Subject: Six-axis collaborative robot arm, 600 a year

We supply automation modules to machine builders, who bolt them to their own frames for machine tending, assembly and scanning. They keep asking for a six-axis collaborative robot arm that comes as part of the module.

It must carry 5 kg at its flange at a reach of 919 mm from the base axis. Every axis should run at 180°/s, and the arm should return to a taught point within ±0.05 mm. The base and the three wrist axes must turn a full turn either way, the shoulder ±120° and the elbow ±125° from straight. It always stands upright.

People work beside it without a fence. It must feel contact, hold its load when power fails, and still stop if one part of the stop circuit fails (ISO 10218-1, ISO/TS 15066). Operators teach it by leading the tool by hand, and must see its state from any side.

Our tables have four M8 threads on 164 x 192 mm and two 6 mm pins 236 mm apart. The whole robot, controls and sockets included, may cover 280 x 330 mm of table and weigh 20 kg. Tools fit ISO 9409-1-50-4-M6 and plug into two 8-pin M8 sockets, with 24 V and 1 A between them. The machine gives 48 V DC, 350 W on average.

No cable may hang outside, as it would catch. Expect coolant splash and dust (IP54), and 5 to 45 °C. A fitter must be able to change a failed joint drive on site.

We aim at about 6,500 euros to make. How and where it is made is up to you.

Regards,
Head of Product, Automation Modules

# The design

**What the stretched arm asks**

1. **Link lengths.** Shoulder to elbow and elbow to wrist are each 400 mm along and 50 mm across. The flange is 103.5 mm beyond J5 and 136 mm to the side. In line, 2 × √(400² + 50²) + 103.5 = 910 mm, and √(910² + 136²) = 919.8 mm from the base axis.

2. **Holding torque.** The payload alone loads J2 with 5 × 9.81 × 0.91 = 45 N·m. The limbs about double that. My estimates, still to be tested, are 92 N·m at J2 and 43 at J3. At J4 the flange can stand √(136² + 103.5²) = 171 mm off the axis: 8.4 N·m from the payload, about 10.5 with the wrist.

3. **Links side by side.** The upper arm stands on one side of the column and the wrist on the other, so each joint is one face-to-face seam. A fork at the elbow would need a second bearing and would limit the folding. The 50 mm offsets carry the forearm clear as it folds.

**Six joints from three cartridges**

4. **Gear.** One arcminute of backlash at J2 would move the flange 0.26 mm, so ordinary planetary gears lose. I use strain wave sets, 100 to 1; 180°/s then means 3,000 rpm at the motor.

5. **Sizes.** J1 and J2 take size 25, J3 size 20, J4 to J6 size 14. A size 20 at J2 fails: its mean limit is 49 N·m against 92. Six equal joints would be simpler, but size 25 in the wrist adds mass where it costs most. The large and medium cartridges share their ball bearings, encoder parts and drive board, which serves the cost aim.

6. **Motors.** Through the gear at 70 %:

| Joint | Motor | Rated output | Needed |
|---|---|---|---|
| J1, J2 | 1.4 N·m | 96 N·m, after seal drag | 92 at J2 |
| J3 | 0.75 N·m | 49, the gear's limit | 43 |
| J4–J6 | 0.25 N·m | 14, the gear's limit | 10.5 at J4 |

   J1 carries no weight about its upright axis. J2's peak of 157 N·m leaves 65 for acceleration.

7. **Output bearing.** One crossed roller bearing takes tilt and thrust. At J1, J2's peak of 157 N·m comes as tilt and gives 2 × 157 / 0.0742 = 4.2 kN on a bearing rated at 24.3 kN.

8. **Brakes.** Each spring-applied brake acts before the gear: 1.4 × 100 = 140 N·m at J2, 70 at J3 and 30 in the wrist, without counting gear losses.

**Feeling a hand**

9. **Torque sensors.** Motor current would be cheaper, but gear losses of 30 % at J2 hide 92 / 0.7 − 92 = 39 N·m, or 43 N at the flange. So a spoked steel sensor stands between each gear and its driven link.

10. **Two encoders per joint.** One ring turns with the motor and one with the output. At 19 bits the output ring resolves 0.011 mm at full reach.

11. **Stopping.** Two stop channels run through the arm. Either one alone removes the torque and closes the brakes, without software.

**Stiff links with room inside**

12. **Castings.** The base, column, upper arm, elbow, forearm and wrist are A356, mostly 3.5 mm thick. Milling them from solid wastes most of the block, and pressure dies don't pay at 600 a year. Sand cores suit both the volume and the closed shapes.

13. **Upper arm.** It is a closed box, because an open trough under a plastic cover would twist. The harness lies on its flat wall, under that cover.

14. **Column.** The shoulder cap's opening interrupts the path of J1's torque, so the wall there is 6 mm.

15. **Base.** J1's cartridge sits in the column with its output pointing down. From its seat to its plugs it is 108 mm long. With a 32 mm controller it would not fit in a base 130 mm high. The controller, power board and braking resistor now share the bottom plate, and no cabinet is needed.

**Wires through joints that turn**

16. **Centre tube.** Slip rings cost money and outside loops are ruled out. The harness runs through a 10 mm tube in J1 to J3 and a 6 mm tube in the wrist. It is tied at both ends and twists only between the ties. A full turn takes up less than 1 mm of the 2 mm slack.

17. **Local drives.** A drive board behind each joint keeps motor leads short. Nine cores or twisted pairs reach J3, five go on to J6, and four cores to the tool. A pad carries the power bridges' heat into the aluminium encoder plate in J1 to J3.

**Making**

- Castings: faced at the seams and bored for the cartridges, then painted. The column is hardened to T6 before that, and the base's neck is turned for its light ring. The upper arm's core is shaken out through 40 x 20 mm windows in the socket walls.
- Cartridge housings, retainers, covers and encoder plates: 6061, turned and milled. Output hubs are 7075.
- Sensors and rotor shafts: 42CrMo4, turned; the sensors' windows are milled.
- Tool collar, tool flange and forearm hub: turned 6061.
- Caps and long cover: moulded PC-ABS, with 1° of draft in the screw pockets. The two light rings are PC.
- Bottom plate: laser-cut 5052.
- Seals: foam die-cut, with silicone under the long cover and the shoulder, elbow and forearm caps; V-rings and grommets pressed in NBR.
- Bought: gear sets, frameless motors, bearings, brakes, encoders, shaft seals, controller, connectors, LED strip.

**Assembly and service**

1. Build each cartridge on the bench, with its own length of harness, which has a plug at both ends.
2. Glue the LED strip and its light ring round the base's neck, and seal their lead into its hole. Bolt J1 and J2 into the column, and the base to J1 from below.
3. Bolt the upper arm to J2 from its cover side, then add the elbow with J3 and J4.
4. Screw the forearm hub to J4, slide the forearm with J5 over it, fix it radially and cover the screws with the ring.
5. Fit the wrist through its slanted opening, then J6, the collar, the tool board and the flange. Bed the collar's plates and the flange in sealant.
6. Plug in each harness length as its link goes on. Close the caps.
7. Plug in the base electronics while the bottom plate hangs below, then close it.

For service, a cartridge comes out whole. Dowels give its housing and its output one place each, so the encoder zero carries over within the dowels' play.

**Against the brief**

- 5 kg at 919 mm: reach met, 919.8 mm. Torque isn't shown at J2: 4 % spare is too little on estimated weights. The limbs must be weighed, and J2 given a stronger motor if 96 N·m falls short.
- 180°/s: not shown at J2, which has the same 4 %; to be tested. A winding that gives its rated torque only to 144°/s would miss it at J2 with 5 kg held straight out, which needs 92 of its 96 N·m. J1 and J2 therefore have one that is 180 / 144 = 1.25 times as fast. It draws 9.2 × 1.25 = 11.5 A, or 5.8 A in each of a phase's two cores and 8 A contacts. For seconds it draws 15 × 1.25 = 18.8 A, which puts 9.4 A through each contact, over its 8 A. The plug's maker must allow that for seconds, or each phase needs a third contact. The drive boards' bridges are chosen for both currents; their heat and that of the plugs is to be tested.
- ±0.05 mm: to be tested.
- Ranges: met; J1 and J4 to J6 ±360°, J2 ±135° (leaning forwards, the elbow meets the table near 130°), J3 170° and 140°.
- Contact, stopping: to be tested and assessed.
- Standards: missed as yet. ISO 10218-1 asks that the axes can be moved without drive power in an emergency, and the brakes have no hand release. The rest is to be assessed.
- Holding without power: brakes sized above; to be tested.
- Hand teaching: provided for, with a guiding button at the tool; to be tried.
- Visible state: partly met, by three light windows round the wrist's side and a light ring round the base's neck. The windows alone would miss someone looking along the wrist's axis, where the barrel or the top disc hides them, and from across the forearm when the arm is stretched, as the forearm then stands in front of them. The ring serves these views. It stands 70 mm out from J1's axis, past the column's 65, and 118 mm high, above the connector block's 82, so part of it faces every side of the base. Which poses hide both still has to be checked.
- Table fixings: the holes for M8 match at 164 x 192 mm. Both pin holes, 236 mm apart, are round and reamed to 6 mm, without room for pitch errors; one must become a slot. Tool flange and sockets: met, with four M6 on a 50 mm circle and two 8-pin M8. 24 V, 1 A: provided for on the tool board; to be tested.
- Footprint: met for the arm, 251 x 299 mm of 280 x 330 over the fittings. The brief counts controls in, so the buyer must say whether the separate stop box and pendant may stand elsewhere.
- 20 kg: to be weighed. 19.2 kg is specified, which is about what the pieces add up to.
- 48 V: met, for motors, brakes and logic. 350 W average: to be tested on a real cycle; the inlet fuse allows 15 A.
- No outside cables: met, as all run inside the links.
- IP54: to be tested. The tool flange and collar plates seat metal to metal, without gaskets. So these joints get a bead of coolant-proof sealant between the collar's openings and the screws, renewed whenever they are undone. The base's light ring is sealed all round at its foot and its lip.
- 5 to 45 °C: to be tested.
- Joint change on site: provided for; to be tried. The output dowel's 0.05 mm of play, 40.5 mm out at J2, can shift the flange 1.1 mm, so the zero must then be corrected.
- 6,500 euros: not costed. Shared cartridges, cored castings and no cabinet serve it.

Trade-offs, some still open:

- A load centred 100 mm beyond the flange asks 97 N·m of J2 and 14 of J4. That is over and at their ratings, so such loads must be lighter unless J2's motor and J4's gear grow. The buyer has yet to say which. A larger J4 gear would thicken the forearm.
- There are no hard stops; monitored software limits protect the harness. One turn on, both encoder rings read the same, so how the turn is kept through a power cut has to be worked out.
- The brakes have no hand release. Someone pinned in a power cut could hardly be freed, so this need is missed. Each brake needs a release that works without drive power and only while held; its feed, and how the limb is kept from falling, have to be worked out. The model doesn't have it yet, and it must be made before the arm is released.
- Of the castings, only the column is heat treated. With J1 and J2 both at peak I estimate 79 MPa at its opening, against a yield of 90 as cast. A margin of 90 / 79 = 1.1 is too thin beside people, so the column is hardened to T6 before machining: about 165 MPa, or 2.1 times the stress. This needs a load test. Starts and stops repeat that stress; fully reversed, 79 MPa is over the 60 or so that sand-cast A356-T6 bears for long. The real range must be worked out, and the wall thickened if need be; the load test must cover fatigue too.

design.py (build123d, millimetres) builds the pieces and their assembly, and ends with product, the parts list, where each made piece names the folder of its shop programs. Its other words: bodies: what moves as one, the first standing still; joins: how the copies of a body hold; joints: a tree, each at 0 in the pose drawn; couples: gears, screws, belts and cables; cables: drawn only; order: each copy with the way it comes from, and how far; show: about six seconds of the product at work; stands: false if it is held, hung or bolted down; mounted: what a wall, door or bench holds; yearly: how many are made in a year; spec: the ratings, loads, sizes and flows of such a product; drives: what moves each axis; tools: tool points with their payload; unit: two parts of one bought reducer or screw. Part 1 of 4:

FILE: design.py
"""Six-axis collaborative robot arm, 5 kg at 919 mm, with its controller in the base."""
import math
from bisect import bisect
from functools import cache
from itertools import accumulate
from typing import NamedTuple

from build123d import *


# ---- Axes
SHOULDER_H = 355  # mounting face to J2
UPPER_L, UPPER_OFFSET = 400, 50  # J2 to J3: along the upper arm and across it
FORE_L, FORE_OFFSET = 400, 50  # J3 to J5: along J4 and across it
WRIST_OFFSET = 136  # J4 to J6
FLANGE_L = 103.5  # J5 to the flange's face
POSE_J2, POSE_J3, POSE_J5 = 30, -90, 60

# ---- Seams between the links, each along its own axis
SEAM = 0.5  # running gap
J1_SEAM, J2_SEAM, J3_SEAM, J4_SEAM, J5_SEAM, J6_SEAM = 130, 56, 56, 192, -62, -66  # the face of the link that holds the motor
ARM_SEAM = 106  # the upper arm parts from its cover on its widest line
SHOULDER_R, ELBOW_R, PITCH_R, PITCH_CAP_R = 59.5, 52, 41.5, 42  # the drums of J2, J3 and J5 at their ends
TAPER = 1.3  # a drum's radius grows by so much from its end to its limb
WALL, CAP_WALL = 3.5, 2.5  # castings, mouldings
SHOULDER_WALL, SHOULDER_WALL_Z, WALL_RUN_OUT = 6, (-95, -20), 25  # the column is thicker between these levels under J2, where J1's torque passes round the cap's opening; the length of its taper
STOCK = 3  # a link's shape runs on so far past its seams, and is faced there


# ---- Screws and fits
PITCH = {2: 0.4, 2.5: 0.45, 3: 0.5, 4: 0.7, 5: 0.8, 6: 1}
CLEARANCE = {2: 2.4, 2.5: 2.9, 3: 3.4, 4: 4.5, 5: 5.5, 6: 6.6}
CAP_HEAD = {2: (3.8, 1.5), 2.5: (4.5, 2), 3: (5.5, 2.5), 4: (7, 3), 5: (8.5, 4), 6: (10, 5)}  # ISO 4762: head and key
SUNK_HEAD = 2.24  # ISO 10642: the head over the thread
SUNK_BY = 0.2  # a countersunk head lies so far under the surface
DRILL_POINT = 140
PILOT_PLAY, GLUE_PLAY = 0.04, 0.04  # on the diameter
EDGE = 0.4  # chamfer on turned corners
BALL_GRIP, RING_GRIP, PRESS = 0.01, 0.015, 0.03  # a k5 seat in a ball bearing's inner ring; a light press in an encoder's ring; other press fits
DOWEL_D, DOWEL_L, DOWEL_PROUD = 3, 8, 3
DOWEL_GLUED, DOWEL_SLIP = 3.02, 3.05  # the reamers for the piece that keeps a dowel, and for the one that it clocks


class Screws(NamedTuple):
    """A circle of screws."""
    count: int
    d: float
    length: float
    pcd: float
    start: float = 0


class Holes(NamedTuple):
    """Like holes. Each place is a mouth, with z pointing out of the metal; d and depth are those of the drill, the reamer or the thread."""
    kind: str  # drilled, reamed or tapped
    places: list
    d: float
    depth: float
    blind: bool = False
    bore: tuple = ()  # a counterbore's diameter and depth
    sink: float = 0  # a countersink's diameter


# ---- Sculpted links
class Link(NamedTuple):
    """Its origin is where its limb meets its drum, with z along the limb and y along the drum."""
    rows: tuple  # z, x of the centre line, half width, y from, y of the widest line, y to, fullness on the -y and on the +y side (2 is an ellipse)
    drums: tuple  # x, z, radius, y of the seam or the closed end, blend into the limb, edge radius of a closed end
    cuts: tuple  # the lines (y, z to y, z) on which the sections stand, from one open end round the bend to the other


COLUMN = Link(
    rows=((-234, 0, 67.5, -67.5, 0, 67.5, 2, 2), (-210, 0, 60.3, -60.3, 0, 60.3, 2, 2), (-180, 0, 53.5, -53.5, 0, 53.5, 2, 2), (-145, 0, 49.2, -49.2, 0, 49.2, 2, 2),
          (-105, 0, 47.8, -48, 0, 48, 2, 2), (-75, 0, 49.3, -49, 0, 50, 2.3, 2), (-45, 0, 53.5, -51, 0, 54, 2.9, 2), (-20, 0, 58.8, -52, 0, 54, 3.4, 2), (0, 0, SHOULDER_R + TAPER, -52, 0, 54, 3.6, 2)),
    drums=((0, 0, SHOULDER_R, J2_SEAM, 22, 0),),
    cuts=((70, -228, -70, -228), (66, -199, -60, -196), (62, -170, -55, -160), (60, -143, -52, -123), (59, -120, -52, -86), (59, -102, -52, -50), (59, -89, -52, -14),
          (59, -80, -52, 20), (59, -74, -46, 50), (59, -70, -22, 64), (59, -67, 5, 64), (59, -65, 32, 64), (59, -64, 59, 64)))
UPPER_ARM = Link(
    rows=tuple((z, x, half, y0, ARM_SEAM, y1, full, 2.7) for z, x, half, y0, y1, full in (
        (0, 0, SHOULDER_R + TAPER, 57, 142, 3.2), (10, 0, 60.6, 57, 142, 3.2), (45, 0.5, 57, 57, 140, 3), (100, 1, 51.5, 59, 135, 2.5), (170, 1.5, 50, 60, 132, 2.3), (240, -1, 50, 60, 132, 2.3),
        (300, -8, 50, 59, 135, 2.3), (350, -23, 51.5, 58, 140, 2.5), (390, -43.7, 53.2, 58, 143, 2.6), (UPPER_L, -UPPER_OFFSET, ELBOW_R + TAPER, 58, 143, 2.6))),
    drums=((0, 0, SHOULDER_R, J2_SEAM, 16, 0), (-UPPER_OFFSET, UPPER_L, ELBOW_R, J3_SEAM, 16, 0)),
    cuts=((53, 64, 53, -64), (53, 65, 80, -64), (53, 67, 107, -64), (53, 69, 130, -56), (53, 72, 140, -34), (53, 77, 140, -9), (53, 84, 140, 19), (53, 96, 138, 53), (53, 116, 135, 96), (53, 152, 132, 148), (53, 200, 132, 202),
          (53, 246, 132, 252), (53, 280, 135, 296), (53, 301, 138, 333), (53, 315, 141, 365), (53, 325, 142, 393), (53, 332, 142, 419), (53, 337, 136, 442), (53, 340, 118, 455), (53, 342, 96, 456),
          (53, 343, 74, 456), (53, 344, 53, 456)))
ELBOW = Link(
    rows=((0, 0, ELBOW_R + TAPER, -50, 0, 52, 3.2, 2), (8, 6.8, 53.1, -50, 0, 52, 3.2, 2), (25, 18.5, 51, -49.5, 0, 52, 3, 2), (50, 30, 49, -48, 0, 50, 2.6, 2), (75, 37.5, 48, -47, 0, 48, 2.2, 2), (100, 43, 47, -46.5, 0, 46.5, 2, 2),
          (135, 48, 46, -46, 0, 46, 2, 2), (170, FORE_OFFSET, 44.5, -44.5, 0, 44.5, 2, 2), (200, FORE_OFFSET, 43.3, -43.3, 0, 43.3, 2, 2)),
    drums=((0, 0, ELBOW_R, J3_SEAM, 20, 0),),
    cuts=((59, 195, -50, 195), (59, 167, -50, 163), (59, 141, -50, 130), (59, 119, -50, 98), (59, 102, -50, 68), (59, 89, -50, 40), (59, 79, -50, 13), (59, 72, -50, -14),
          (59, 66, -44, -39), (59, 61, -24, -55), (59, 58, 3, -56), (59, 56, 31, -56), (59, 55, 59, -56)))
FOREARM = Link(
    rows=((-215, 0, 43.8, -43.8, 0, 43.8, 2, 2), (-150, 0, 41, -41, 0, 41, 2, 2), (-105, 0, 39.3, -42, 0, 39.3, 2, 2), (-70, 0, 38.5, -48, 0, 40, 2.1, 2), (-35, 0, 40.5, -56, 0, 42, 2.5, 2.2), (0, 0, PITCH_CAP_R + TAPER, -58, 0, 42, 2.6, 2.2)),
    drums=((0, 0, PITCH_R, J5_SEAM, 14, 0), (0, 0, PITCH_CAP_R, 68, 24, 20)),
    cuts=((-65, -210.5, 46, -210.5), (-65, -187, 46, -176), (-65, -166, 46, -143), (-65, -147, 46, -113), (-65, -131, 46, -88), (-65, -118, 48, -69), (-65, -108, 53, -55), (-65, -99, 61, -44), (-65, -90, 69, -34),
          (-65, -82, 72, -18), (-65, -74, 72, 4), (-65, -66, 68, 28), (-65, -58, 49, 45), (-65, -52, 22, 45), (-65, -48, -7, 45), (-65, -46, -36, 45), (-65, -45, -65, 45)))
WRIST_RADII = ((44.3, -69), (44.4, -30), (41.6, 66))  # radius and z of the arc that gives the barrel round J6
WRIST_CROWN = ((39.2, 70), (38.6, 77))  # and on from there to the deck
WRIST_BLEND = 17  # between the barrel and the neck


# ---- Caps
class Cap(NamedTuple):
    """What lies beyond a seam that is flat at first, and then curls out through the link's skin."""
    link: Link
    level: float  # y of the flat part
    tail: tuple  # the way it points (degrees from +z to +x), where the curl starts, its radius and its angle
    screws: tuple  # x, z: each is set in from the nearest place on the skin


SHOULDER_CAP = Cap(COLUMN, -19, (180, 42, 50, 62), tuple((side * x, z) for x, z in ((42, 35), (55, -10), (47, -45)) for side in (-1, 1)))
ELBOW_CAP = Cap(ELBOW, -15, (25.5, 54, 26, 75), ((70, 28), (24, -43), (-9, 64), (-50, 0)))
FOREARM_CAP = Cap(FOREARM, 22, (180, 58, 30, 65), ((-38, -13), (38, -13), (0, 38)))
ARM_COVER = Cap(UPPER_ARM, ARM_SEAM, (0, 500, 30, 60), ((-80, 442), (-93, 369), (-55, 292), (-46, 199), (-46, 107), (-57, -2), (2, -58), (58, -1), (49, 107), (47, 227), (27, 346), (-6, 429)))
TAIL_SCREW = (0, 25, -77.5)  # the forearm cap's fourth screw, on a tongue of its own
WRIST_SEAM = Plane((0, 0, 11.5), x_dir=(1, 0, 0), z_dir=(0, -1, 1))
GASKET_T, GASKET_GAP, STOP_R = 1, 0.8, 2.8  # silicone of 30 Shore A, free and squeezed, and the stop round each screw that sets the gap
FOAM_T, FOAM_GAP, FOAM_W, FOAM_PLAY = 1.5, 1, 3.3, 0.3  # the flat gaskets, of closed-cell EPDM: free, squeezed, wide, and clear of their rebate
CAP_SCREW, SCREW_INSET, SCREW_SEAT, POCKET_R, POCKET_WALL = (3, 8), 3.7, 2.5, 3.2, 1.5
LONG_COVER_HOLE = 4.1  # wide, as the long moulding's length scatters
DRAFT = 1

# ---- Wrist top
DECK_Z = WRIST_CROWN[-1][1]
BAND_R, BAND_H, BAND_WALL, LIGHT_WALL, TOP_T = 37, 5, 2, 2, 2
LIGHTS_AT, LIGHT_ARC = (30, 150, 270), 75
KEY_R, KEY_D, KEY_PROUD = 13, 8, 1
KEYPAD_T, KEY_WEB, KEY_RELIEF = 1, 12, 0.3  # the mat, and the diameter and depth of the relief that leaves it free round each key
KEY_SWITCH_H, KEY_PLAY, KEY_POCKET, KEY_STROKE = 1.9, 0.25, (3.6, 5.6, 0.8), 0.7  # a C&K KMR2 on the light board stands in a pocket of the key's foot; how far that foot is over the board
LIGHT_BOARD_D, LIGHT_BOARD_TURN, DECK_HOLE, LIGHT_SCREW = 60, 180, 16, 10
POSTS_BETWEEN = tuple(angle + 60 for angle in LIGHTS_AT)  # the cap's posts, between the light windows
TOP_LIP, TOP_SEAL = (1.3, 1.8), (32.9, 34.8)  # the top disc's lip in the light ring, wide and deep; the radii of its gasket
TOP_FOAM_T, TOP_FOAM_GAP = 2, 1.3  # that gasket, free and squeezed. It holds the disc up against its barbs
POST_ROOM, WINDOW_ROOM = 0.3, 0.5  # under the disc: it goes so far past its place on the way in, so that the hooks latch although mouldings, paint and glue scatter
GLUE_LINE = 0.1  # between the deck and the light ring
HOOK_R, HOOK_W, HOOK_T, HOOK_BARB, HOOK_NOSE, HOOK_PLAY = 32, 6, 1.2, 0.7, 2.3, 0.05  # the top disc's hooks, which catch under the cap's deck
HOOKS_AT, HOOK_LEAD, HOOK_HOLD = LIGHTS_AT + POSTS_BETWEEN, 25, 75  # degrees: between each window's lamps and behind each post; the nose and the barb, from the way in
CAP_POST_H, CAP_POST_STUD = 30, 12
CAP_TONGUES, CAP_TONGUE = ((55, 39.2), (125, 39.2), (215, 40.2), (325, 40.2)), (5, 1.4, 4)  # ribs that stand in the casting's rim: angle and radius; depth, thickness, and length past the rim

# ---- Upper arm's inside: a closed box from socket to socket, against twist. The harness lies on its flat wall, under the cover
LIMB_AT, CORE_WINDOW = (90, 296), (40, 20)  # each socket's wall runs all round, and bears the tilt. Towards the limb it has a window for the sand core: that direction; wide and high
SOCKET_FILLET = 3  # where that wall meets the box
FLAT_WALL, SOCKET_SILL = 3, 3.5  # as it is faced; the metal behind a V-ring's step
SOCKET_TAPER = 12  # the length over which bulkhead and sill run out into the walls
CLIPS_AT, CLIP_D, CLIP_REACH, CLIP_T, CLIP_SCREW, CLIP_BOSS = ((1, 100), (-4, 280)), 6, 10.5, 2.6, (4, 10), (9, 13)
LINE_PLUG, LINE_PLUG_Z = (20, 11, 25), 190  # between the clips, where J2's lead meets J3's

# ---- Ring at J4 and the hub under it
RING_D, RING_T, RING_W, RING_GAP = 86.6, 3, 10, 0.4
RING_SCREW, RING_SCREWS_AT = (2, 6), (-75, 75)
HUB_SCREW, HUB_SCREWS_AT, HUB_L = (3, 10), range(0, 360, 45), 10.5

# ---- Tool end. The flange is ISO 9409-1-50-4-M6
COLLAR_D, COLLAR_BORE, COLLAR_Z, FLANGE_T, FLANGE_PILOT = 87.4, 70, -91, 6.5, 1.5
TOOL_SPIGOT, TOOL_RECESS, TOOL_PIN, TOOL_SCREWS = 63, (31.5, 6), (6, 6), Screws(4, 6, 8, 50, 45)
FLANGE_SCREWS, FLANGE_SUNK = Screws(6, 3, 10, 79), 3.2
FLAT_R, PLATE, PLATE_Z, PLATE_SCREWS, PLATE_SCREW = 40, (25, 19, 2), -79, (19, 13), (2, 6)
SOCKETS_AT, BUTTON_AT, PLATE_PLAY = (150, 210), 270, 0.6
TOOL_PLUG_R, TOOL_PLUG_TURN, TOOL_HARNESS_R = 19.6, 38, 7  # each plug stands round from its socket, so that its lead has a bow
TOOL_HARNESS_PEGS = (1.7, TOOL_HARNESS_R + 8.43, 2.5)  # a lying Molex Nano-Fit: the holes for its pegs, their place and their pitch
TOOL_BOARD_D, TOOL_POSTS_AT, TOOL_POSTS_R, TOOL_POST_H, TOOL_BOARD_SCREW = 49, (45, 135, 270), 21, 6, (2.5, 6)  # the board hangs in the collar, with its plugs towards the flange

# ---- Base. Rows: z, half width, fullness
BASE_ROWS = ((0, 125, 3.25), (30, 123, 2.65), (57, 118, 2.27), (70, 113, 2.17), (80, 103.5, 2.1), (90, 91.5, 2.03), (100, 82, 2), (115, 72, 2), (132, 64, 2))
FOOT_BOLTS, FOOT_HOLE, FOOT_POCKET_R, FOOT_T = (164, 192), 9, 14, 10  # four M8
FOOT_PINS, FOOT_PIN, PIN_BOSS = 236, 6, (5, 11.5, 2)  # two dowel holes; the radius of their bosses, their height, and how far they run on outward
SIDE_FLAT, SIDE_W, SIDE_Z, FITTING_Z, FITTING_THREAD = 116, 58, 11, 30, (25, 1.5)
BLOCK_X, BLOCK_W, BLOCK_H, BLOCK_R, BLOCK_CROWN, BLOCK_FRONT = 139, 130, 82, 18, 3, 8
PORT, PORT_R, PANEL_T, PANEL_SCREWS = (106, 54, 40), 7, 3, ((-58, 9), (58, 9), (-56, 69), (56, 69))  # the opening's width, height, middle and corners; the plate's screws by y and z
POWER_AT, PENDANT_AT, STOP_AT, SWITCH_AT = (10, 27), (7, 55.5), (41, 55.5), (41, 27)
LID_AT, LID, LID_SCREWS, LID_WALL = (-27, 38), (38, 66, 8), (24, 57), 2.4
LID_PAD, PAD_TONGUES = (24, 46, 8), (12, 55)  # foam that the cover presses on the Ethernet socket's opening and on its screws
SHELF, OPENING_D, BOTTOM_D, BOTTOM_T, BOTTOM_Z, BOTTOM_SCREWS = (3.5, 9.5), 201, 225, 2, 3, Screws(6, 3, 8, 216, 15)
BASE_RIBS, CUP_WALL = range(0, 360, 60), 4
BASE_LIGHT_R, BASE_LIGHT_Z, BASE_LIGHT_H = 65, 117.5, 7.4  # the neck as it is turned for the light ring, the step on which that stands, and its height, which leaves the zero mark free
BASE_STRIP, BASE_LIGHT_LEAD = (1.6, 4, 1), (300, 66.6, 2.6)  # the LED strip: thick, wide, and over the step; its lead's hole, between two ribs: angle, radius and diameter
POWER_BOARD, POWER_BOARD_AT, POWER_POSTS, POWER_POST_H = (72, 110), (42, 0), (62, 100), 8
POWER_PLUGS = dict(inlet=(27, -29), arm=(-27, -10), resistor=(-13, 49), thermostat=(-23, 49), controller=(-32, 24), stop=(32, 34), pendant=(32, 14), guard=(32, -3), button=(32, -15), light=(-9, -45))
CONTROLLER, CONTROLLER_AT, CONTROLLER_SCREWS = (80, 108, 32), (-43, 0), (66, 94)
RESISTOR, RESISTOR_AT, RESISTOR_SCREWS = (76, 24, 18), (0, 76), 66

# ---- Joint cartridges, in three sizes
# z is 0 where the flange seats in its link, and runs from the output (front) to the drive board (rear).
BODY_WALL, WEB, BEARING_LIP = 3, 8, 1  # round the stator; between gear and motor; before a ball bearing
BEARING_PROUD, CLAMP_GAP = 2, 0.2  # the crossed roller bearing pilots the retainer and the sensor, which clamp its rings before they could seat
COVER_SPIGOT, COVER_FLOOR, COVER_SCREW_Z, BRAKE_SUNK = 7, 4.5, 3, 1.5
WASHER_H, WASHER_T = 1.6, 0.4  # wave washer as fitted
CLAMP_RING_T, WINDOW, RIM_PROUD, FOIL_T = 1, 3, 1, 0.2
EDGE_DISTANCE, CLAMP_RING_PLAY = 1.5, 0.2  # from a hole's centre to the rim, in screw diameters; between the clamp ring and the tube
CUP_BOSS_H = 0.5  # the hub's face under the flexspline stands so far proud of the lip that clamps the bearing
O_RING, O_RING_DEPTH, O_RING_ROOM = 1, 0.75, 1.5  # the static seals round the crossed roller bearing: their cord, and their rebates
AIR_GAP, ROTOR_OVERHANG, RUNNING = 0.6, 2, 0.5
ROTOR_SEAT, ROTOR_SHOULDER, CARRIER_LIP = 26, 2, 1.5  # on the shaft: for the small rotor, or for the carrier of a larger one
ENCODER_T, ENCODER_GAP, TUBE_BALL_GAP, READER_H, READER_PEG = 2, 1, 0.8, 7, (2, 1.5)
SPIDER_T, SPIDER_H, SPIDER_ARM, SPIDER_FILLET = 2, 5, 7, 4.5  # the encoder plate: its floor, its height at the arms' ends, their width and their roots
HEAT_PAD, HEAT_PAD_R = (10, 26, 3.5), 15.5  # between the large board's bridges and that plate
STANDOFF_STUD, BOARD_T = 6, 1.6
SLEEVE_L, SLEEVE_FLANGE, SLEEVE_PLAY = 5, 1.5, 0.4
TONGUE_L, TONGUE_WALL, TIE_GROOVE = 5, 2, (3, 0.5)  # the half shell on the sleeve to which the harness is tied, and the groove in it: wide and deep
TIE, TIE_HEAD = (2.5, 1), (3, 4.6, 4.2)  # a cable tie's band, wide and thick; its head
GRIP_LIP, GRIP_LIP_T, GRIP_SLIT = 0.8, 1.2, 1  # of the grommet that holds the harness in the drive board
NECK_L, NECK_WALL, NECK_TIE_AT = 5, 2, 210  # its neck, which a second tie draws shut on the harness; degrees: that tie's head, clear of the plugs
GRIP_SQUEEZE, GRIP_CORNER = 0.2, 1  # how far the board's hole and the tie squeeze the rubber; the radius where that hole's flats end
WIRE_D, SIGNAL_D, GAUGE_CORE_D, PLUG_H = 1.3, 1, 0.45, 15.7  # the harness's cores; the leads of brake, encoders and sensor; a core of the last; a Molex Nano-Fit, upright and mated
CLOCK_AT = 15  # degrees: the dowel between the cartridge and its link
POSTS_AT, READER_AT, LEADS_AT, LINK_AT, SENSOR_AT = 90, 30, 150, 270, 330  # degrees: standoffs and brake screws, encoder reader, motor leads, the plug towards the limb, the torque sensor's plug
SIGNAL_PLUG_H, LEAD_BOW = 4.3, 25  # the leads of brake and encoders come out so many degrees round from their plugs, which gives them slack
V_RING_W, V_RING_STEP, V_RING_STRETCH = 3.5, 4, 1.2  # the seam's seal: its room across and along the axis, and how far its bore is under size
V_RING_HEEL, V_RING_PRESS = (2.6, 2.3), 0.4  # its heel, across and along, which stays 0.9 clear of the other link; how far its lip is bent back
MARK, MARK_DEPTH = (1.5, 4), 0.55  # the zero marks to both sides of each seam, wide and long. They run out into the seam


class Joint:
    """One size of cartridge: the given sizes, and the levels that follow from them."""

    def __init__(self, name, **sizes):
        vars(self).update(sizes, name=name)
        self.body_d = self.gear_d + 2 * BODY_WALL
        self.bearing_z = -self.shoulder - self.bearing[2]
        self.flange_z = self.bearing_z + BEARING_PROUD
        self.retainer_z = self.bearing_z - self.mount.d
        self.seal_z = self.bearing_z - RUNNING - self.seal[2]
        self.sensor_z = self.seal_z - 1.5
        self.face_z = self.sensor_z - self.sensor_t
        self.cup_z = self.lip - self.shoulder + CUP_BOSS_H
        self.clamp_z = self.cup_z + self.boss_t
        self.spline_z = self.cup_z + self.cup_l
        self.web_z = self.spline_z + self.spline_w
        self.wave_z = self.web_z - RUNNING - self.wave_w
        self.tube_seal_z = self.wave_z - self.wave_screws.d - RUNNING
        self.shaft_z = self.web_z - 2
        self.motor_z = self.web_z + WEB
        self.stator_z = self.motor_z + RUNNING
        self.stack_z = self.stator_z + (self.motor_l - self.stack) / 2
        self.rotor_z, self.rotor_end = self.stack_z - ROTOR_OVERHANG, self.stack_z + self.stack + ROTOR_OVERHANG
        self.cover_z = self.stator_z + self.motor_l + 1
        self.rear_z = self.rotor_end + self.rear_gap
        self.back_z = self.rear_z + self.rear_ball[2] + WASHER_H + BEARING_LIP
        self.brake_z = self.back_z + self.brake[1]
        self.ring_z = self.brake_z + ENCODER_GAP
        self.output_ring_z = self.ring_z + ENCODER_T + ENCODER_GAP
        self.tube_ball_z = self.output_ring_z + ENCODER_T + TUBE_BALL_GAP
        self.spider_z = self.tube_ball_z + TUBE_BALL_GAP
        self.rim_z = self.spider_z - self.standoff_h
        self.board_z = self.spider_z + SPIDER_H
        self.top_z = self.board_z + BOARD_T
        self.tube_z, self.tube_end = self.flange_z + 2, self.tube_ball_z + self.tube_ball[2]


# The gears are the standard cup sets of sizes 25, 20 and 14: cup_l runs from the output face to the near face of the circular spline. Bearings and seals: bore, outside, width.
# rear_gap lies between the rotor and its rear bearing; in the large joint that bearing stands inside the rotor.
# lip and lip_r: the hub's lip behind the crossed roller bearing, and its root. The hub screws clamp the bearing against it, tightened to 2.5 N m (M4) or 1.3 N m (M3).
# spokes: the torque sensor's, their number and their width. grip: the link's bulkhead under the heads of the link screws.
# hole_flats: across the flats of the drive board's hole. grommet_bore lies under the harness as its cores pack with the sensor's: 4.7 for nine cores, 3.5 for five, 3.1 for J6's four.
# The motor's lead passes the rear cover and the drive board at the angles and radii of lead_way: in a notch of lead_notch across, and in one that leaves it board_notch outward and across.
LARGE_REAR = dict(  # the large and the medium joint share their ball bearings, their tube's seal and all behind the brake
    front_ball=(25, 37, 7), rear_ball=(20, 32, 7), ball_names=("6805", "6804"), tube_ball=(12, 18, 4), tube_seal=(14, 26, 7), shaft_bore=15, tube=(14, 10), ring_seat=13, brake=(56, 13), encoder_d=32,
    board=(74, 16), spider_d=55, brake_screws=Screws(3, 3, 16, 49, POSTS_AT), posts=Screws(3, 3, 12, 64, POSTS_AT), post_af=5.5, shoulder=5.5, lip=4, lip_r=0.6, sensor_t=6.5, grip=6, boss_t=3, seam_z=12,
    plugs=dict(tube=(READER_AT, 18), link=(LINK_AT, 18), sensor=(SENSOR_AT, 20), motor=(LEADS_AT, 25), brake=(LINK_AT, 33), encoder=(READER_AT + LEAD_BOW, 33)),
    motor_cores=6, lead_way=((180, 31.5), (LEADS_AT, 33)), lead_notch=6, board_notch=(2.4, 10), hole_flats=13, grommet_bore=4.4,
    cores=("red", "black", "orange", "red", "black", "yellow", "red", "black", "blue"))
LARGE = Joint("Large", gear=25, gear_torque=67, gear_d=85, teeth_d=63.5, spline_w=10, wave_w=8, cup_l=21.8, boss=(20, 40), stack=13, motor_l=24, stator_bore=63, rotor_bore=51, motor_torque=1.4,
              bearing=(60, 90, 13), roller_pcd=74.2, roller_d=4.9, bearing_kn=24.3, seal=(65, 80, 5), flange_d=108, sensor_d=90, rim_d=72, spokes=(12, 3), rated=96, peak=157, brake_torque=1.4,
              mount=Screws(12, 4, 30, 99), retainer_screw=16, spline_screws=Screws(12, 4, 16, 75), cup_screws=Screws(8, 6, 16, 30), wave_screws=Screws(4, 2.5, 12, 20, 45),
              hub_screws=Screws(12, 4, 20, 44, 15), hub_dowels=Screws(2, 4, 10, 47.5, 30), link_screws=Screws(12, 4, 12, 81, 15), rear_gap=-4, standoff_h=12, **LARGE_REAR)
MEDIUM = Joint("Medium", gear=20, gear_torque=40, gear_d=70, teeth_d=50.8, spline_w=7.5, wave_w=7, cup_l=21.3, boss=(16, 32), stack=10, motor_l=20, stator_bore=51, rotor_bore=40, motor_torque=0.75,
               bearing=(50, 80, 13), roller_pcd=64.3, roller_d=4.9, bearing_kn=20.9, seal=(55, 70, 5), flange_d=92, sensor_d=79, rim_d=62, spokes=(8, 3), rated=49, peak=82, brake_torque=0.7,
               mount=Screws(12, 3, 30, 86), retainer_screw=12, spline_screws=Screws(12, 3, 12, 62), cup_screws=Screws(8, 5, 14, 24), wave_screws=Screws(4, 2.5, 10, 20, 45),
               hub_screws=Screws(8, 4, 20, 38, 22.5), hub_dowels=Screws(2, 4, 10, 37.5, 45), link_screws=Screws(8, 4, 12, 71, 22.5), rear_gap=1, standoff_h=18, **LARGE_REAR)
WRIST_SIZES = dict(  # the high-torque grade of size 14, which has the plain one's sizes: 14 N m in the mean, 36 to start and stop
    gear=14, gear_torque=10, gear_d=50, teeth_d=35.6, spline_w=6, wave_w=5.5, cup_l=18.5, boss=(11, 23), stack=8, motor_l=16, stator_bore=35, rotor_bore=26, motor_torque=0.25,
    bearing=(30, 55, 10), roller_pcd=42.1, roller_d=3.8, bearing_kn=8.36, seal=(35, 47, 4), flange_d=70, sensor_d=56, rim_d=42, spokes=(8, 2.5), rated=14, peak=28, brake_torque=0.3,
    mount=Screws(12, 3, 25, 63), retainer_screw=12, spline_screws=Screws(6, 3, 12, 44), cup_screws=Screws(6, 4, 12, 17), wave_screws=Screws(4, 2, 8, 15, 45),
    hub_screws=Screws(6, 3, 16, 23, 30), hub_dowels=Screws(2, 3, 8, 24.8, 10), link_screws=Screws(8, 3, 12, 49, 22.5), rear_gap=1, standoff_h=15,
    front_ball=(20, 32, 7), rear_ball=(15, 24, 5), ball_names=("6804", "6802"), tube_ball=(8, 12, 3.5), tube_seal=(9, 22, 7), shaft_bore=10, tube=(9, 6), ring_seat=8.5, brake=(39, 11), encoder_d=24,
    board=(54, 10), spider_d=37, brake_screws=Screws(3, 2.5, 14, 33.5, POSTS_AT), posts=Screws(3, 2.5, 12, 45.2, POSTS_AT), post_af=5, shoulder=4, lip=3.5, lip_r=0.3, sensor_t=5.5, grip=7.5, boss_t=2.4,
    plugs=dict(tube=(55, 14), link=(LINK_AT, 14), sensor=(340, 9.6), motor=(LEADS_AT, 21), brake=(LINK_AT, 22.6), encoder=(READER_AT + LEAD_BOW, 22.4), light=(60, 22.4)),
    motor_cores=3, lead_way=((LEADS_AT, 22.6), (188, 24.6)), lead_notch=4, board_notch=(5, 4), hole_flats=8, grommet_bore=3,
    cores=("red", "black", "orange", "yellow", "blue"))
SMALL = Joint("Small", seam_z=-29, **WRIST_SIZES)
SMALL_PROUD = Joint("Small", seam_z=-23, **WRIST_SIZES)  # the same cartridge as J5 has it: further out of its link, so that its plugs and their leads clear the cap
COVER_SCREW, READER_SCREW = (2.5, 8), (2, 6)
RATIO, VOLTS = 100, 48

# ---- Where the links stand, and where each cartridge sits in its link and on the link that it drives
SHOULDER = Pos(0, 0, SHOULDER_H)
UPPER = SHOULDER * Rot(0, POSE_J2, 0)
ELBOW_AT = UPPER * Pos(-UPPER_OFFSET, 0, UPPER_L) * Rot(0, POSE_J3, 0)
FORE = ELBOW_AT * Pos(FORE_OFFSET, 0, FORE_L)
HAND = FORE * Rot(0, POSE_J5, 0) * Pos(0, -WRIST_OFFSET, 0)
J1_ON = Pos(0, 0, J1_SEAM - LARGE.seam_z)
J1_IN = Pos(0, 0, -SHOULDER_H) * J1_ON
J2_IN = J2_ON = Pos(0, J2_SEAM + LARGE.seam_z, 0) * Rot(90, 0, 0)
J3_ON = Pos(-UPPER_OFFSET, J3_SEAM + MEDIUM.seam_z, UPPER_L) * Rot(90, 0, 0)
J3_IN = Pos(UPPER_OFFSET, 0, -UPPER_L) * J3_ON * Rot(0, 0, 150)  # turned so that its link plug faces the limb, like J5's and J6's
J4_IN = Pos(FORE_OFFSET, 0, J4_SEAM + SMALL.seam_z) * Rot(180, 0, 0)
J4_ON = Pos(-FORE_OFFSET, 0, -FORE_L) * J4_IN
J5_IN = Pos(0, J5_SEAM - SMALL_PROUD.seam_z, 0) * Rot(-90, 0, 0) * Rot(0, 0, 180)
J5_ON = Pos(0, WRIST_OFFSET, 0) * J5_IN
J6_ON = Pos(0, 0, J6_SEAM - SMALL.seam_z)
J6_IN = J6_ON * Rot(0, 0, 180)
SEAT_RING, SEAT_PLATE, MOUTH, PILOT_L, SOCKET_PLAY = 10, 6, 6.5, 2, 1.5
BACK_FACE, BACK_FACE_D = 1.5, SMALL.link_screws.pcd + 8  # the seat of J5's link screws is cut so deep into the wrist's bulkhead, from behind


# ---- Sculpted shapes
def curve(rows):
    """A function of the rows' first number that passes smoothly through the rest."""
    knots = [r[0] for r in rows]
    rates = [[(q - p) / (b[0] - a[0]) for p, q in zip(a[1:], b[1:])] for a, b in zip(rows, rows[1:])]
    slopes = [rates[0], *([2 * p * q / (p + q) if p * q > 0 else 0 for p, q in zip(a, b)] for a, b in zip(rates, rates[1:])), rates[-1]]

    def at(z, count=None):
        k = min(max(bisect(knots, z) - 1, 0), len(rates) - 1)
        h = knots[k + 1] - knots[k]
        t = (z - knots[k]) / h
        return [a + h * t * (p + t * (3 * m - 2 * p - q + t * (p + q - 2 * m))) for a, m, p, q in zip(rows[k][1:count], rates[k], slopes[k], slopes[k + 1])]
    return at


def ease(t):
    return 0 if t <= 0 else 1 if t >= 1 else t * (2 - t)


def link_shape(link, wall=0):
    """How far a point lies outside a link (negative inside): a limb with round ends, blended into its drums."""
    rows, drums, _ = link
    row, first, last = curve(rows), rows[0][0], rows[-1][0]
    bowed = len({r[1] for r in rows}) > 1

    def outside(x, y, z):
        s = min(max(z, first), last)
        for _ in range(4 * bowed):  # the nearest place on the centre line
            centre = row(s, 2)[0]
            lean = (row(s + 0.1, 2)[0] - centre) / 0.1
            s = min(max(s + ((x - centre) * lean + z - s) / (1 + lean * lean), first), last)
        centre, half, y0, mid, y1, n0, n1 = row(s)
        deep, n = (mid - y0 - wall, n0) if y < mid else (y1 - mid - wall, n1)
        across, high = math.hypot(x - centre, z - s) / (half - wall), abs(y - mid) / deep
        out = ((across ** n + high ** n) ** (1 / n) - 1) * (half - wall)
        for dx, dz, r, end, blend, edge in drums:
            along, length = (y - mid) * math.copysign(1, end - mid), abs(end - mid)
            if along > 0:
                off = math.hypot(x - dx, z - dz) - r - TAPER * (1 - along / length) + wall
                size = blend * ease((off - (across - 1) * (half - wall)) / 20) * ease(along / 25)
                if edge:
                    side, top = off + edge - wall, along - length + edge
                    off = math.hypot(max(side, 0), max(top, 0)) + min(max(side, top), 0) - edge + wall
                else:
                    size *= ease((length + STOCK - along) / 22)
                out = min(out, off) - (max(size - abs(out - off), 0) ** 2 / size / 4 if size else 0)
        return out
    return outside


def hoop(points):
    """A closed wire of four splines, tangent to each other. Their ends differ a trace in speed, so that a loft keeps them paired."""
    p, step = [Vector(p) for p in points] * 2, len(points) // 4
    way = lambda k: (p[k + 1] - p[k - 1]) * (2 / 3) - (p[k + 2] - p[k - 2]) / 12
    return Wire([Edge.make_spline(p[k:k + step + 1], [way(k), way(k + step) * 1.001], parameters=list(range(step + 1)), scale=False) for k in range(0, len(points), step)])


def ring_of(outside, cut, x, count=56):
    """The section of a link on one cut, as a closed spline through evenly spaced points."""
    a, b = Vector(0, *cut[:2]), Vector(0, *cut[2:])
    _, uy, uz = (a - b).normalized()
    centre = min(((x, *tuple(a + (b - a) * k / 20)[1:]) for k in range(4, 17)), key=lambda p: outside(*p))

    def reach(turn):
        way = (math.sin(turn), uy * math.cos(turn), uz * math.cos(turn))
        at = lambda r: tuple(c + r * w for c, w in zip(centre, way))
        near, far = 0, 20
        while outside(*at(far)) < 0:
            near, far = far, far + 8
        for _ in range(14):
            r = (near + far) / 2
            near, far = (r, far) if outside(*at(r)) < 0 else (near, r)
        return at(near)

    turns = [k * math.tau / 72 for k in range(73)]
    rough = [reach(t) for t in turns]
    run = [0, *accumulate(math.dist(p, q) for p, q in zip(rough, rough[1:]))]
    turn_at = curve(list(zip(run, turns)))
    return hoop([reach(turn_at(run[-1] * ((k + count / 8 - 0.5) / count % 1))[0]) for k in range(count)])


@cache
def link_body(link, wall=0, swell=((0, 0), (1, 0))):
    """A link's outside as one smooth solid; with a wall, the room in it. The swell's rows give z, and how much thicker the wall is there."""
    rows, _, cuts = link
    for _ in range(2):  # twice as many cuts, evenly graded
        kept = [cuts[0], *([(p + 6 * q + r) / 8 for p, q, r in zip(*three)] for three in zip(cuts, cuts[1:], cuts[2:])), cuts[-1]]
        between = [[(p + q) / 2 for p, q in zip(a, b)] for a, b in zip(cuts, cuts[1:])]
        cuts = [cut for pair in zip(kept, between) for cut in pair] + kept[-1:]
    shape, more, row = link_shape(link, wall), curve(swell), curve(rows)
    outside = lambda x, y, z: shape(x, y, z) + more(min(max(z, swell[0][0]), swell[-1][0]))[0]
    return Solid.make_loft([ring_of(outside, cut, row(min(max((cut[1] + cut[3]) / 2, rows[0][0]), rows[-1][0]))[0]) for cut in cuts])


@cache
def base_body(wall=0):
    """The flared foot, from a rounded square to the circle of J1; with a wall, the room in it."""
    row, top, rings = curve(BASE_ROWS), BASE_ROWS[-1][0], []
    for k in range(25):
        z = -3 + (top + 3) * k / 24
        half, n = row(z)
        half -= wall * math.hypot(1, (row(z + 3)[0] - row(z - 3)[0]) / 6)
        turns = [(i + 0.5) * math.tau / 40 for i in range(40)]
        radii = [half / (abs(math.cos(t)) ** n + abs(math.sin(t)) ** n) ** (1 / n) for t in turns]
        rings.append(hoop([(r * math.cos(t), r * math.sin(t), z) for r, t in zip(radii, turns)]))
    return Solid.make_loft(rings)


@cache
def wrist_body(wall=0):
    """The barrel round J6 with the neck towards J5; with a wall, the room in it."""
    lower = lambda points, by: [(r - wall, z - wall * share) for (r, z), share in zip(points, by)]
    barrel, crown = lower(WRIST_RADII, (0, 0, 0.3)), lower(WRIST_CROWN, (0.3, 1))
    with BuildPart() as body:
        with BuildSketch(Plane.YZ.rotated((0, 0, 180))):
            with BuildLine():
                ThreePointArc(*barrel)
                Polyline(barrel[-1], *crown, (0, crown[-1][1]), (0, barrel[0][1]), barrel[0])
            make_face()
        revolve(axis=Axis.Z)
        with Locations(Plane.ZX):
            Cone(PITCH_R + TAPER - wall, PITCH_R - wall, WRIST_OFFSET + J5_SEAM - SEAM + STOCK, align=(Align.CENTER, Align.CENTER, Align.MIN))
        fillet(body.edges().filter_by(GeomType.BSPLINE), WRIST_BLEND + wall)
    return body.solid()


# ---- Common features
def half_section(outside, inside=None, edge=EDGE, hollow=False):
    """The half section of a round piece. Each side is the z where it starts, then (diameter, z to) for each step; corners that stand out are chamfered, or those of the metal round a hollow."""
    def side(z, *steps):
        return [(d / 2, level) for (d, to), at in zip(steps, (z, *(to for _, to in steps))) for level in (at, to)]
    corners = [Vector(p) for p in side(*outside) + side(*(inside or (outside[0], (0, outside[-1][1]))))[::-1]]
    points = []
    for a, b, c in zip(corners[-1:] + corners, corners, corners[1:] + corners[:1]):
        size = min(edge, 0.4 * (b - a).length, 0.4 * (c - b).length)
        points += [b + (a - b).normalized() * size, b + (c - b).normalized() * size] if size and b.X and ((b - a).cross(c - b).Z > 0) != hollow else [b]
    with BuildSketch(Plane.XZ) as section:
        Polygon(*points, align=None)
    return section.sketch


def ring(bore, d, z0, z1, edge=0):
    """A plain ring, or a disc if it has no bore."""
    z0, z1 = sorted((z0, z1))
    with BuildPart() as part:
        revolve(half_section((z0, (d, z1)), (z0, (bore, z1)), edge), Axis.Z)
    return part.part


def circle_of(screws, z, rear=True):
    """The places of a circle of screws at one level, with their heads to the rear or to the front."""
    return [Rot(0, 0, screws.start + 360 * k / screws.count) * Pos(screws.pcd / 2, 0, z) * Rot(0 if rear else 180, 0, 0) for k in range(screws.count)]


def round_about(angles, r, z):
    """Places that face outward from the axis."""
    return [Rot(0, 0, angle) * Pos(r, 0, z) * Rot(0, 90, 0) for angle in angles]


def sunk(places, by=SUNK_BY):
    return [at * Pos(0, 0, -by) for at in places]


def thread_for(d, grip):
    """How deep a blind hole is tapped for a screw that goes so far in."""
    return round(grip + 1.5 * PITCH[d] + 0.1, 1)


def core_depth(holes):
    """How deep the drill's full diameter goes under a blind thread."""
    return round(holes.depth + 1.5 * PITCH[holes.d] + 0.2, 1)


def sink_for(d):
    return round(SUNK_HEAD * d + 2 * SUNK_BY, 1)


def hole_shape(holes):
    r, lead, cone = holes.d / 2, 0.3, 1 / math.tan(math.radians(DRILL_POINT / 2))
    mouth = [(r, lead)]
    if holes.bore:
        mouth = [(holes.bore[0] / 2, lead), (holes.bore[0] / 2, -holes.bore[1]), (r, -holes.bore[1])]
    if holes.sink:
        mouth = [(holes.sink / 2 + lead, lead), (r, r - holes.sink / 2)]
    if not holes.blind:
        foot = [(r, -holes.depth - lead), (0, -holes.depth - lead)]
    elif holes.kind == "tapped":
        core = r - PITCH[holes.d] / 2
        foot = [(r, -holes.depth), (core, -holes.depth), (core, -core_depth(holes)), (0, -core_depth(holes) - core * cone)]
    else:
        foot = [(r, -holes.depth), (0, -holes.depth - r * cone)]
    with BuildPart() as shape:
        with BuildSketch(Plane.XZ):
            Polygon((0, lead), *mouth, *foot, align=None)
        revolve(axis=Axis.Z)
    return shape.part


def drill(table):
    """Cuts a table of holes into the piece that is being built."""
    add([at * shape for holes in table for shape in [hole_shape(holes)] for at in holes.places], mode=Mode.SUBTRACT)


def clear(screws, z, depth, rear=True, **more):
    return Holes("drilled", circle_of(screws, z, rear), CLEARANCE[screws.d], depth, **more)


def tapped(screws, z, depth, rear=True, **more):
    return Holes("tapped", circle_of(screws, z, rear), screws.d, depth, **more)


def threads_of(*table):
    """The tapped holes of a piece, as the product lists them."""
    spot = lambda at: [round(v, 3) for v in at.position]
    return [{"male": False, "d": h.d, "pitch": PITCH[h.d], "from": spot(at), "to": spot(at * Pos(0, 0, -h.depth))} for h in table if h.kind == "tapped" for at in h.places]


# ---- Standard parts
def key_socket(af, z, depth):
    with BuildSketch(Plane.XY.offset(z)) as socket:
        RegularPolygon(af / 2, 6, major_radius=False)
    extrude(socket.sketch, -depth, mode=Mode.SUBTRACT)


@cache
def make_cap_screw(d, length):
    head, af = CAP_HEAD[d]
    with BuildPart() as screw:
        with BuildSketch(Plane.XZ):
            Polygon((0, -length), (0.38 * d, -length), (d / 2, 0.12 * d - length), (d / 2, 0), (head / 2, 0), (head / 2, 0.9 * d), (head / 2 - 0.1 * d, d), (0, d), align=None)
        revolve(axis=Axis.Z)
        key_socket(af, d, 0.55 * d)
    return screw.part


@cache
def make_sunk_screw(d, length):
    with BuildPart() as screw:
        with BuildSketch(Plane.XZ):
            Polygon((0, -length), (0.4 * d, -length), (d / 2, 0.1 * d - length), (d / 2, (1 - SUNK_HEAD) * d / 2), (SUNK_HEAD * d / 2, 0), (0, 0), align=None)
        revolve(axis=Axis.Z)
        key_socket(0.62 * d, 0, 0.44 * d)
    return screw.part

@cache
def make_button_screw(length):
    with BuildPart() as screw:  # ISO 7380, M3
        with BuildSketch(Plane.XZ):
            with BuildLine():
                Polyline((1.3, 1.65), (0, 1.65), (0, -length), (1.15, -length), (1.5, 0.35 - length), (1.5, 0), (2.85, 0), (2.85, 0.25))
                RadiusArc((2.85, 0.25), (1.3, 1.65), -3.3)
            make_face()
        revolve(axis=Axis.Z)
        key_socket(2, 1.65, 1)
    return screw.part


@cache
def make_dowel(d=DOWEL_D, length=DOWEL_L):
    return ring(0, d, 0, length, 0.3)


@cache
def make_standoff(d, af, height, stud=STANDOFF_STUD):
    with BuildPart() as standoff:
        with BuildSketch():
            RegularPolygon(af / 2, 6, major_radius=False, rotation=30)
        extrude(amount=height)
        add(ring(0, d, -stud, 0, 0.3))
        add(ring(0, d, height - min(height - 1, STANDOFF_STUD + 1), height), mode=Mode.SUBTRACT)
    return standoff.part


def standoff_threads(d, height, stud):
    return [{"male": True, "d": d, "pitch": PITCH[d], "from": [0, 0, 0], "to": [0, 0, -stud]}, *threads_of(Holes("tapped", [Pos(0, 0, height)], d, min(height - 1, STANDOFF_STUD + 1)))]


def race_d(ball):
    """Where a ball bearing's inner ring is taken to end."""
    return round(ball[0] + 0.32 * (ball[1] - ball[0]), 1)


@cache
def make_inner_ring(ball):
    bore, _, width = ball
    with BuildPart() as inner:  # the row of balls is drawn as a ridge on this ring
        revolve(half_section((0, (race_d(ball), width / 2 - 0.3), (race_d(ball) + 1.3, width / 2 + 0.3), (race_d(ball), width)), (0, (bore, width)), 0), Axis.Z)
    return inner.part


@cache
def make_outer_ring(ball):
    _, d, width = ball
    with BuildPart() as outer:
        add(ring(race_d(ball) + 0.5, d, 0, width, 0.3))
        add(ring(0, race_d(ball) + 1.4, width / 2 - 0.32, width / 2 + 0.32), mode=Mode.SUBTRACT)
    return outer.part


# ---- Joint cartridge: bought parts
def spline_holes(j):
    return [clear(j.spline_screws, j.spline_z, j.spline_w, rear=False)]


@cache
def make_circular_spline(j):
    with BuildPart() as spline:
        revolve(half_section((j.spline_z, (j.gear_d, j.web_z)), (j.spline_z, (j.teeth_d + 0.4, j.web_z))), Axis.Z)
        drill(spline_holes(j))
    return spline.part


@cache
def make_flexspline(j):
    end, skin = j.web_z - RUNNING, 0.4
    with BuildPart() as cup:
        revolve(half_section((j.cup_z + skin, (j.teeth_d - 0.6, j.spline_z), (j.teeth_d, end)), (j.cup_z + skin, (j.boss[1] - 1, j.cup_z + 2 * skin), (j.teeth_d - 1.4, end)), 0), Axis.Z)
        add(ring(*j.boss, j.cup_z, j.clamp_z, 0.3))
        drill([clear(j.cup_screws, j.clamp_z, j.boss_t)])
    return cup.part


@cache
def make_wave_generator(j):
    end, nose, (_, seal, width) = j.wave_z + j.wave_w, j.web_z + BEARING_LIP - 0.1, j.tube_seal
    with BuildPart() as wave:  # its hub takes the tube's seal in front, and keeps the front bearing on the shaft behind. The elliptical cam and its thin bearing are drawn as one round disc
        revolve(half_section((j.tube_seal_z - width, (seal + 4, j.wave_z), (j.teeth_d - 1.8, end), (race_d(j.front_ball), nose)),
                             (j.tube_seal_z - width, (seal, j.tube_seal_z), (seal - 1.2, j.wave_z), (j.shaft_bore, j.shaft_z), (j.front_ball[0] + 2 * BALL_GRIP, nose)), 0.3), Axis.Z)
        drill([clear(j.wave_screws, j.wave_z, j.shaft_z - j.wave_z, rear=False)])
    return wave.part


def winding_d(j):
    return j.gear_d - 2 * round(0.026 * j.gear_d + 0.3, 1)


@cache
def make_stator(j):
    front, end = j.stator_z, j.stator_z + j.motor_l
    with BuildPart() as stator:  # the stack, with potted end turns on both sides
        revolve(half_section((front, (winding_d(j), j.stack_z), (j.gear_d, j.stack_z + j.stack), (winding_d(j), end)),
                             (front, (j.stator_bore + 2, j.stack_z), (j.stator_bore, j.stack_z + j.stack), (j.stator_bore + 2, end))), Axis.Z)
    return stator.part


@cache
def make_rotor(j):
    return ring(j.rotor_bore, j.stator_bore - 2 * AIR_GAP, j.rotor_z, j.rotor_end, 0.3)  # magnets on a steel ring


def roller_track(j):
    """The radius of the rollers' circle, half the height of their vee, and the bearing's middle."""
    return j.roller_pcd / 2, 0.707 * j.roller_d, j.bearing[2] / 2


@cache
def make_roller_inner(j):
    (p, h, c), (bore, _, width) = roller_track(j), j.bearing
    with BuildPart() as inner:  # the row of rollers is drawn as one ridge on this ring
        with BuildSketch(Plane.XZ):
            Polygon((bore / 2, 0), (p - 0.25, 0), (p - 0.25, c - h), (p, c - h), (p + h, c), (p, c + h), (p - 0.25, c + h), (p - 0.25, width), (bore / 2, width), align=None)
        revolve(axis=Axis.Z)
        chamfer(inner.edges().filter_by(GeomType.CIRCLE).group_by(SortBy.RADIUS)[0], 0.05 * width)
    return inner.part


@cache
def make_roller_outer(j):
    (p, h, c), (_, d, width) = roller_track(j), j.bearing
    with BuildPart() as outer:
        with BuildSketch(Plane.XZ):
            Polygon((p + 0.25, 0), (d / 2, 0), (d / 2, width), (p + 0.25, width), (p + 0.25, c + h), (p + 0.25 + h, c), (p + 0.25, c - h), align=None)
        revolve(axis=Axis.Z)
        chamfer(outer.edges().filter_by(GeomType.CIRCLE).group_by(SortBy.RADIUS)[-1], 0.05 * width)
        add(ring(d - 0.8, d + 0.8, 0.48 * width, 0.52 * width), mode=Mode.SUBTRACT)  # where it is split
    return outer.part


@cache
def make_lip_seal(size):
    """Its back lies on z = 0, and its open side faces the grease."""
    shaft, case, z0, z1 = size[0] / 2, size[1] / 2 + 0.1, 0, size[2]
    with BuildPart() as seal:  # its rubber case is 0.2 over its bore
        with BuildSketch(Plane.XZ):
            Polygon((shaft + 1, z0), (case - 0.4, z0), (case, z0 + 0.4), (case, z1), (case - 1.3, z1), (case - 1.3, z0 + 1.3), (shaft + 2.2, z0 + 1.3), (shaft + 2, z1 - 0.4),
                    (shaft + 0.6, z1 - 0.4), (shaft - 0.15, z1 - 1.2), (shaft + 1, z0 + 1.3), align=None)
        revolve(axis=Axis.Z)
    return seal.part


@cache
def make_o_ring(bore):
    with BuildPart() as seal:  # drawn round, as it is free
        Torus((bore + O_RING) / 2, O_RING / 2)
    return seal.part


def o_ring_bores(j):
    """One O-ring lies round the crossed roller bearing's outer ring, before its split; the other lies on that ring's face."""
    return j.bearing[1], round(j.seal[1] + 2 * (O_RING_ROOM - O_RING))


@cache
def make_wave_washer(ball):
    d, rise = ball[1] - 0.4, (WASHER_H + 0.1 - WASHER_T) / 2
    wave = [(k * d / 14, WASHER_H / 2 + rise * math.cos(k * math.pi / 3)) for k in range(-8, 9)]
    with BuildPart() as washer:
        with BuildSketch(Plane.XZ):
            with BuildLine():
                low, high = (Spline([(x, z + side * WASHER_T / 2) for x, z in wave]) for side in (-1, 1))
                Line(low @ 0, high @ 0)
                Line(low @ 1, high @ 1)
            make_face()
        extrude(amount=d, both=True)
        add(ring(race_d(ball) + 2, d, -1, WASHER_H + 1), mode=Mode.INTERSECT)
    return washer.part


def brake_hub(j):
    """The rotor shaft's end in the brake: its diameter, its width across the flats, and the seat of the encoder ring behind."""
    return j.rear_ball[0] - 0.5, j.rear_ball[0] - 2, j.rear_ball[0] - 2.5


def brake_holes(j):
    return [clear(j.brake_screws, j.brake_z, j.brake[1], bore=(CAP_HEAD[j.brake_screws.d][0] + 0.3, BRAKE_SUNK))]


@cache
def make_brake(j):
    room = j.brake_screws.pcd - 5
    with BuildPart() as brake:  # pressure plate, armature and coil round the disc
        revolve(half_section((j.back_z, (j.brake[0], j.brake_z)), (j.back_z, (j.rear_ball[0] + 2, j.back_z + 1.4), (room, j.back_z + 4.1), (j.rear_ball[0] + 2, j.brake_z)), 0.3), Axis.Z)
        drill(brake_holes(j))
    return brake.part


@cache
def make_brake_disc(j):
    d, flats, _ = brake_hub(j)
    with BuildPart() as disc:
        with BuildSketch(Plane.XY.offset(j.back_z + 1.5)):
            Circle(d / 2 + 0.03)
            Rectangle(d + 1, flats + 0.06, mode=Mode.INTERSECT)
        bore = extrude(amount=2.5, mode=Mode.PRIVATE)
        add(ring(0, j.brake_screws.pcd - 6, j.back_z + 1.5, j.back_z + 4))
        add(bore, mode=Mode.SUBTRACT)
    return disc.part


@cache
def make_encoder_ring(bore, d):
    return ring(bore, d, 0, ENCODER_T, 0.3)


def reader_places(j, z, *across):
    """On the encoder plate's front, whose face is z = 0: the reader's screw in the middle, and its pegs to both sides."""
    return [Rot(0, 0, READER_AT) * Pos(j.encoder_d / 2 + 3.4, y, z) * Rot(180, 0, 0) for y in across]


def reader_pegs(j):
    return reader_places(j, 0, -5.5, 5.5)


READER_GRIP = READER_SCREW[1] - SPIDER_T


@cache
def make_encoder_reader(j):
    with BuildPart() as reader:
        with BuildSketch(Plane.XY.rotated((0, 0, READER_AT))):
            with Locations((j.encoder_d / 2 + 3, 0)):
                RectangleRounded(6.6, 15, 1.5)
            Circle(j.encoder_d / 2 + RUNNING, mode=Mode.SUBTRACT)
        extrude(amount=-READER_H)
        add([at * ring(0, READER_PEG[0] - 0.02, -READER_PEG[1], 1, 0.2) for at in reader_pegs(j)])
        drill([Holes("drilled", reader_places(j, -READER_H, 0), CLEARANCE[READER_SCREW[0]], READER_H, bore=(4.2, READER_H - READER_GRIP))])
    return reader.part


@cache
def make_heat_pad():
    with BuildPart() as pad:  # drawn at its free thickness
        Box(*HEAT_PAD, align=(Align.CENTER, Align.CENTER, Align.MIN))
    return pad.part


@cache
def make_gauge_foil(j):
    count, width = j.spokes
    with BuildPart() as foil:  # a ring that joins the gauges on the spokes: two bridges read the torque and two the tilt, whose share is taken out by a calibration kept on the ring
        with BuildSketch(Plane.XY.offset(j.face_z + RIM_PROUD)):
            Circle(j.rim_d / 2 - WINDOW - 0.4)
            with PolarLocations(j.rim_d / 2 - WINDOW + 0.5, count):
                Rectangle(4, width - 0.6)
            Circle(j.hub_screws.pcd / 2 + j.hub_screws.d + 0.4, mode=Mode.SUBTRACT)
        extrude(amount=-FOIL_T)
    return foil.part


# ---- Joint cartridge: made pieces
@cache
def make_v_ring(spigot):
    """It grips the spigot, backs on the spigot's link at z = 0, and its greased lip runs on the floor of the other link's step. The drums have no room for a stock section, so it is moulded to suit."""
    (across, along), lip, bore = V_RING_HEEL, SEAM + V_RING_STEP + V_RING_PRESS, spigot - V_RING_STRETCH
    with BuildPart() as seal:  # as it is moulded: on the spigot, the whole section moves out by half of the stretch
        with BuildSketch(Plane.XZ):
            Polygon(*[(bore / 2 + x, z) for x, z in ((0, 0), (across, 0), (across, along - 0.3), (1, along - 0.1), (across, lip - 0.55), (across - 0.7, lip), (0.2, along + 0.35), (0, along))], align=None)
        revolve(axis=Axis.Z)
    return seal.part


def mount_places(j, z, rear=False):
    """Nine screws go through the cartridge into its link; three hold the retainer on until then."""
    places = circle_of(j.mount, z, rear)
    return [at for k, at in enumerate(places) if k % 4], places[::4]


def cover_screw_places(j, d):
    return round_about((0, 120, 240), d / 2, j.cover_z + COVER_SCREW_Z)


def clock_place(j, z, rear=False):
    """The dowel that gives the cartridge, and with it the zero of its encoders, one place in its link."""
    return circle_of(j.mount._replace(count=1, start=CLOCK_AT), z, rear)


def housing_holes(j):
    through, own = mount_places(j, j.flange_z)
    return [Holes("drilled", through, CLEARANCE[j.mount.d], -j.flange_z), Holes("tapped", own, j.mount.d, -j.flange_z), Holes("reamed", clock_place(j, j.flange_z), DOWEL_GLUED, -j.flange_z),
            tapped(j.spline_screws, j.web_z, WEB, rear=False), Holes("drilled", cover_screw_places(j, j.body_d), CLEARANCE[COVER_SCREW[0]], BODY_WALL, sink=sink_for(COVER_SCREW[0]))]


@cache
def make_housing(j):
    end = j.cover_z + COVER_SPIGOT
    with BuildPart() as housing:
        revolve(half_section((j.flange_z, (j.flange_d, 0), (j.body_d - PILOT_PLAY, end)),
                             (j.flange_z, (j.bearing[1] + 2 * O_RING_DEPTH, j.flange_z + O_RING_ROOM), (j.bearing[1], -j.shoulder), (j.gear_d + 0.6, j.web_z - 4), (j.gear_d + 0.02, j.web_z),
                              (j.front_ball[1] - 4, j.web_z + BEARING_LIP), (j.front_ball[1] + 0.02, j.motor_z), (winding_d(j) + 0.8, j.stack_z), (j.gear_d + GLUE_PLAY, end))), Axis.Z)
        drill(housing_holes(j))
    return housing.part


def retainer_holes(j):
    return [clear(j.mount, j.retainer_z, j.flange_z - CLAMP_GAP - j.retainer_z, rear=False)]


@cache
def make_retainer(j):
    nose, end = j.seal_z - 0.8, j.flange_z - CLAMP_GAP
    with BuildPart() as retainer:
        revolve(half_section((nose, (j.seal[1] + 5, j.retainer_z), (j.flange_d, end)),
                             (nose, (j.seal[1] - 4, j.seal_z), (j.seal[1], j.bearing_z - O_RING_DEPTH), (j.seal[1] + 2 * O_RING_ROOM, j.bearing_z), (j.bearing[1] + 0.02, end))), Axis.Z)
        drill(retainer_holes(j))
    return retainer.part


def hub_dowel_holes(j, z, rear):
    """For the two dowels that key the torque sensor to the hub."""
    return Holes("reamed", circle_of(j.hub_dowels, z, rear), j.hub_dowels.d + 0.02, j.hub_dowels.length / 2 + 1, blind=True)


def hub_holes(j):
    return [tapped(j.cup_screws, j.flange_z, j.cup_z - j.flange_z, rear=False), tapped(j.hub_screws, j.flange_z, j.cup_z - j.flange_z, rear=False), hub_dowel_holes(j, j.flange_z, False)]
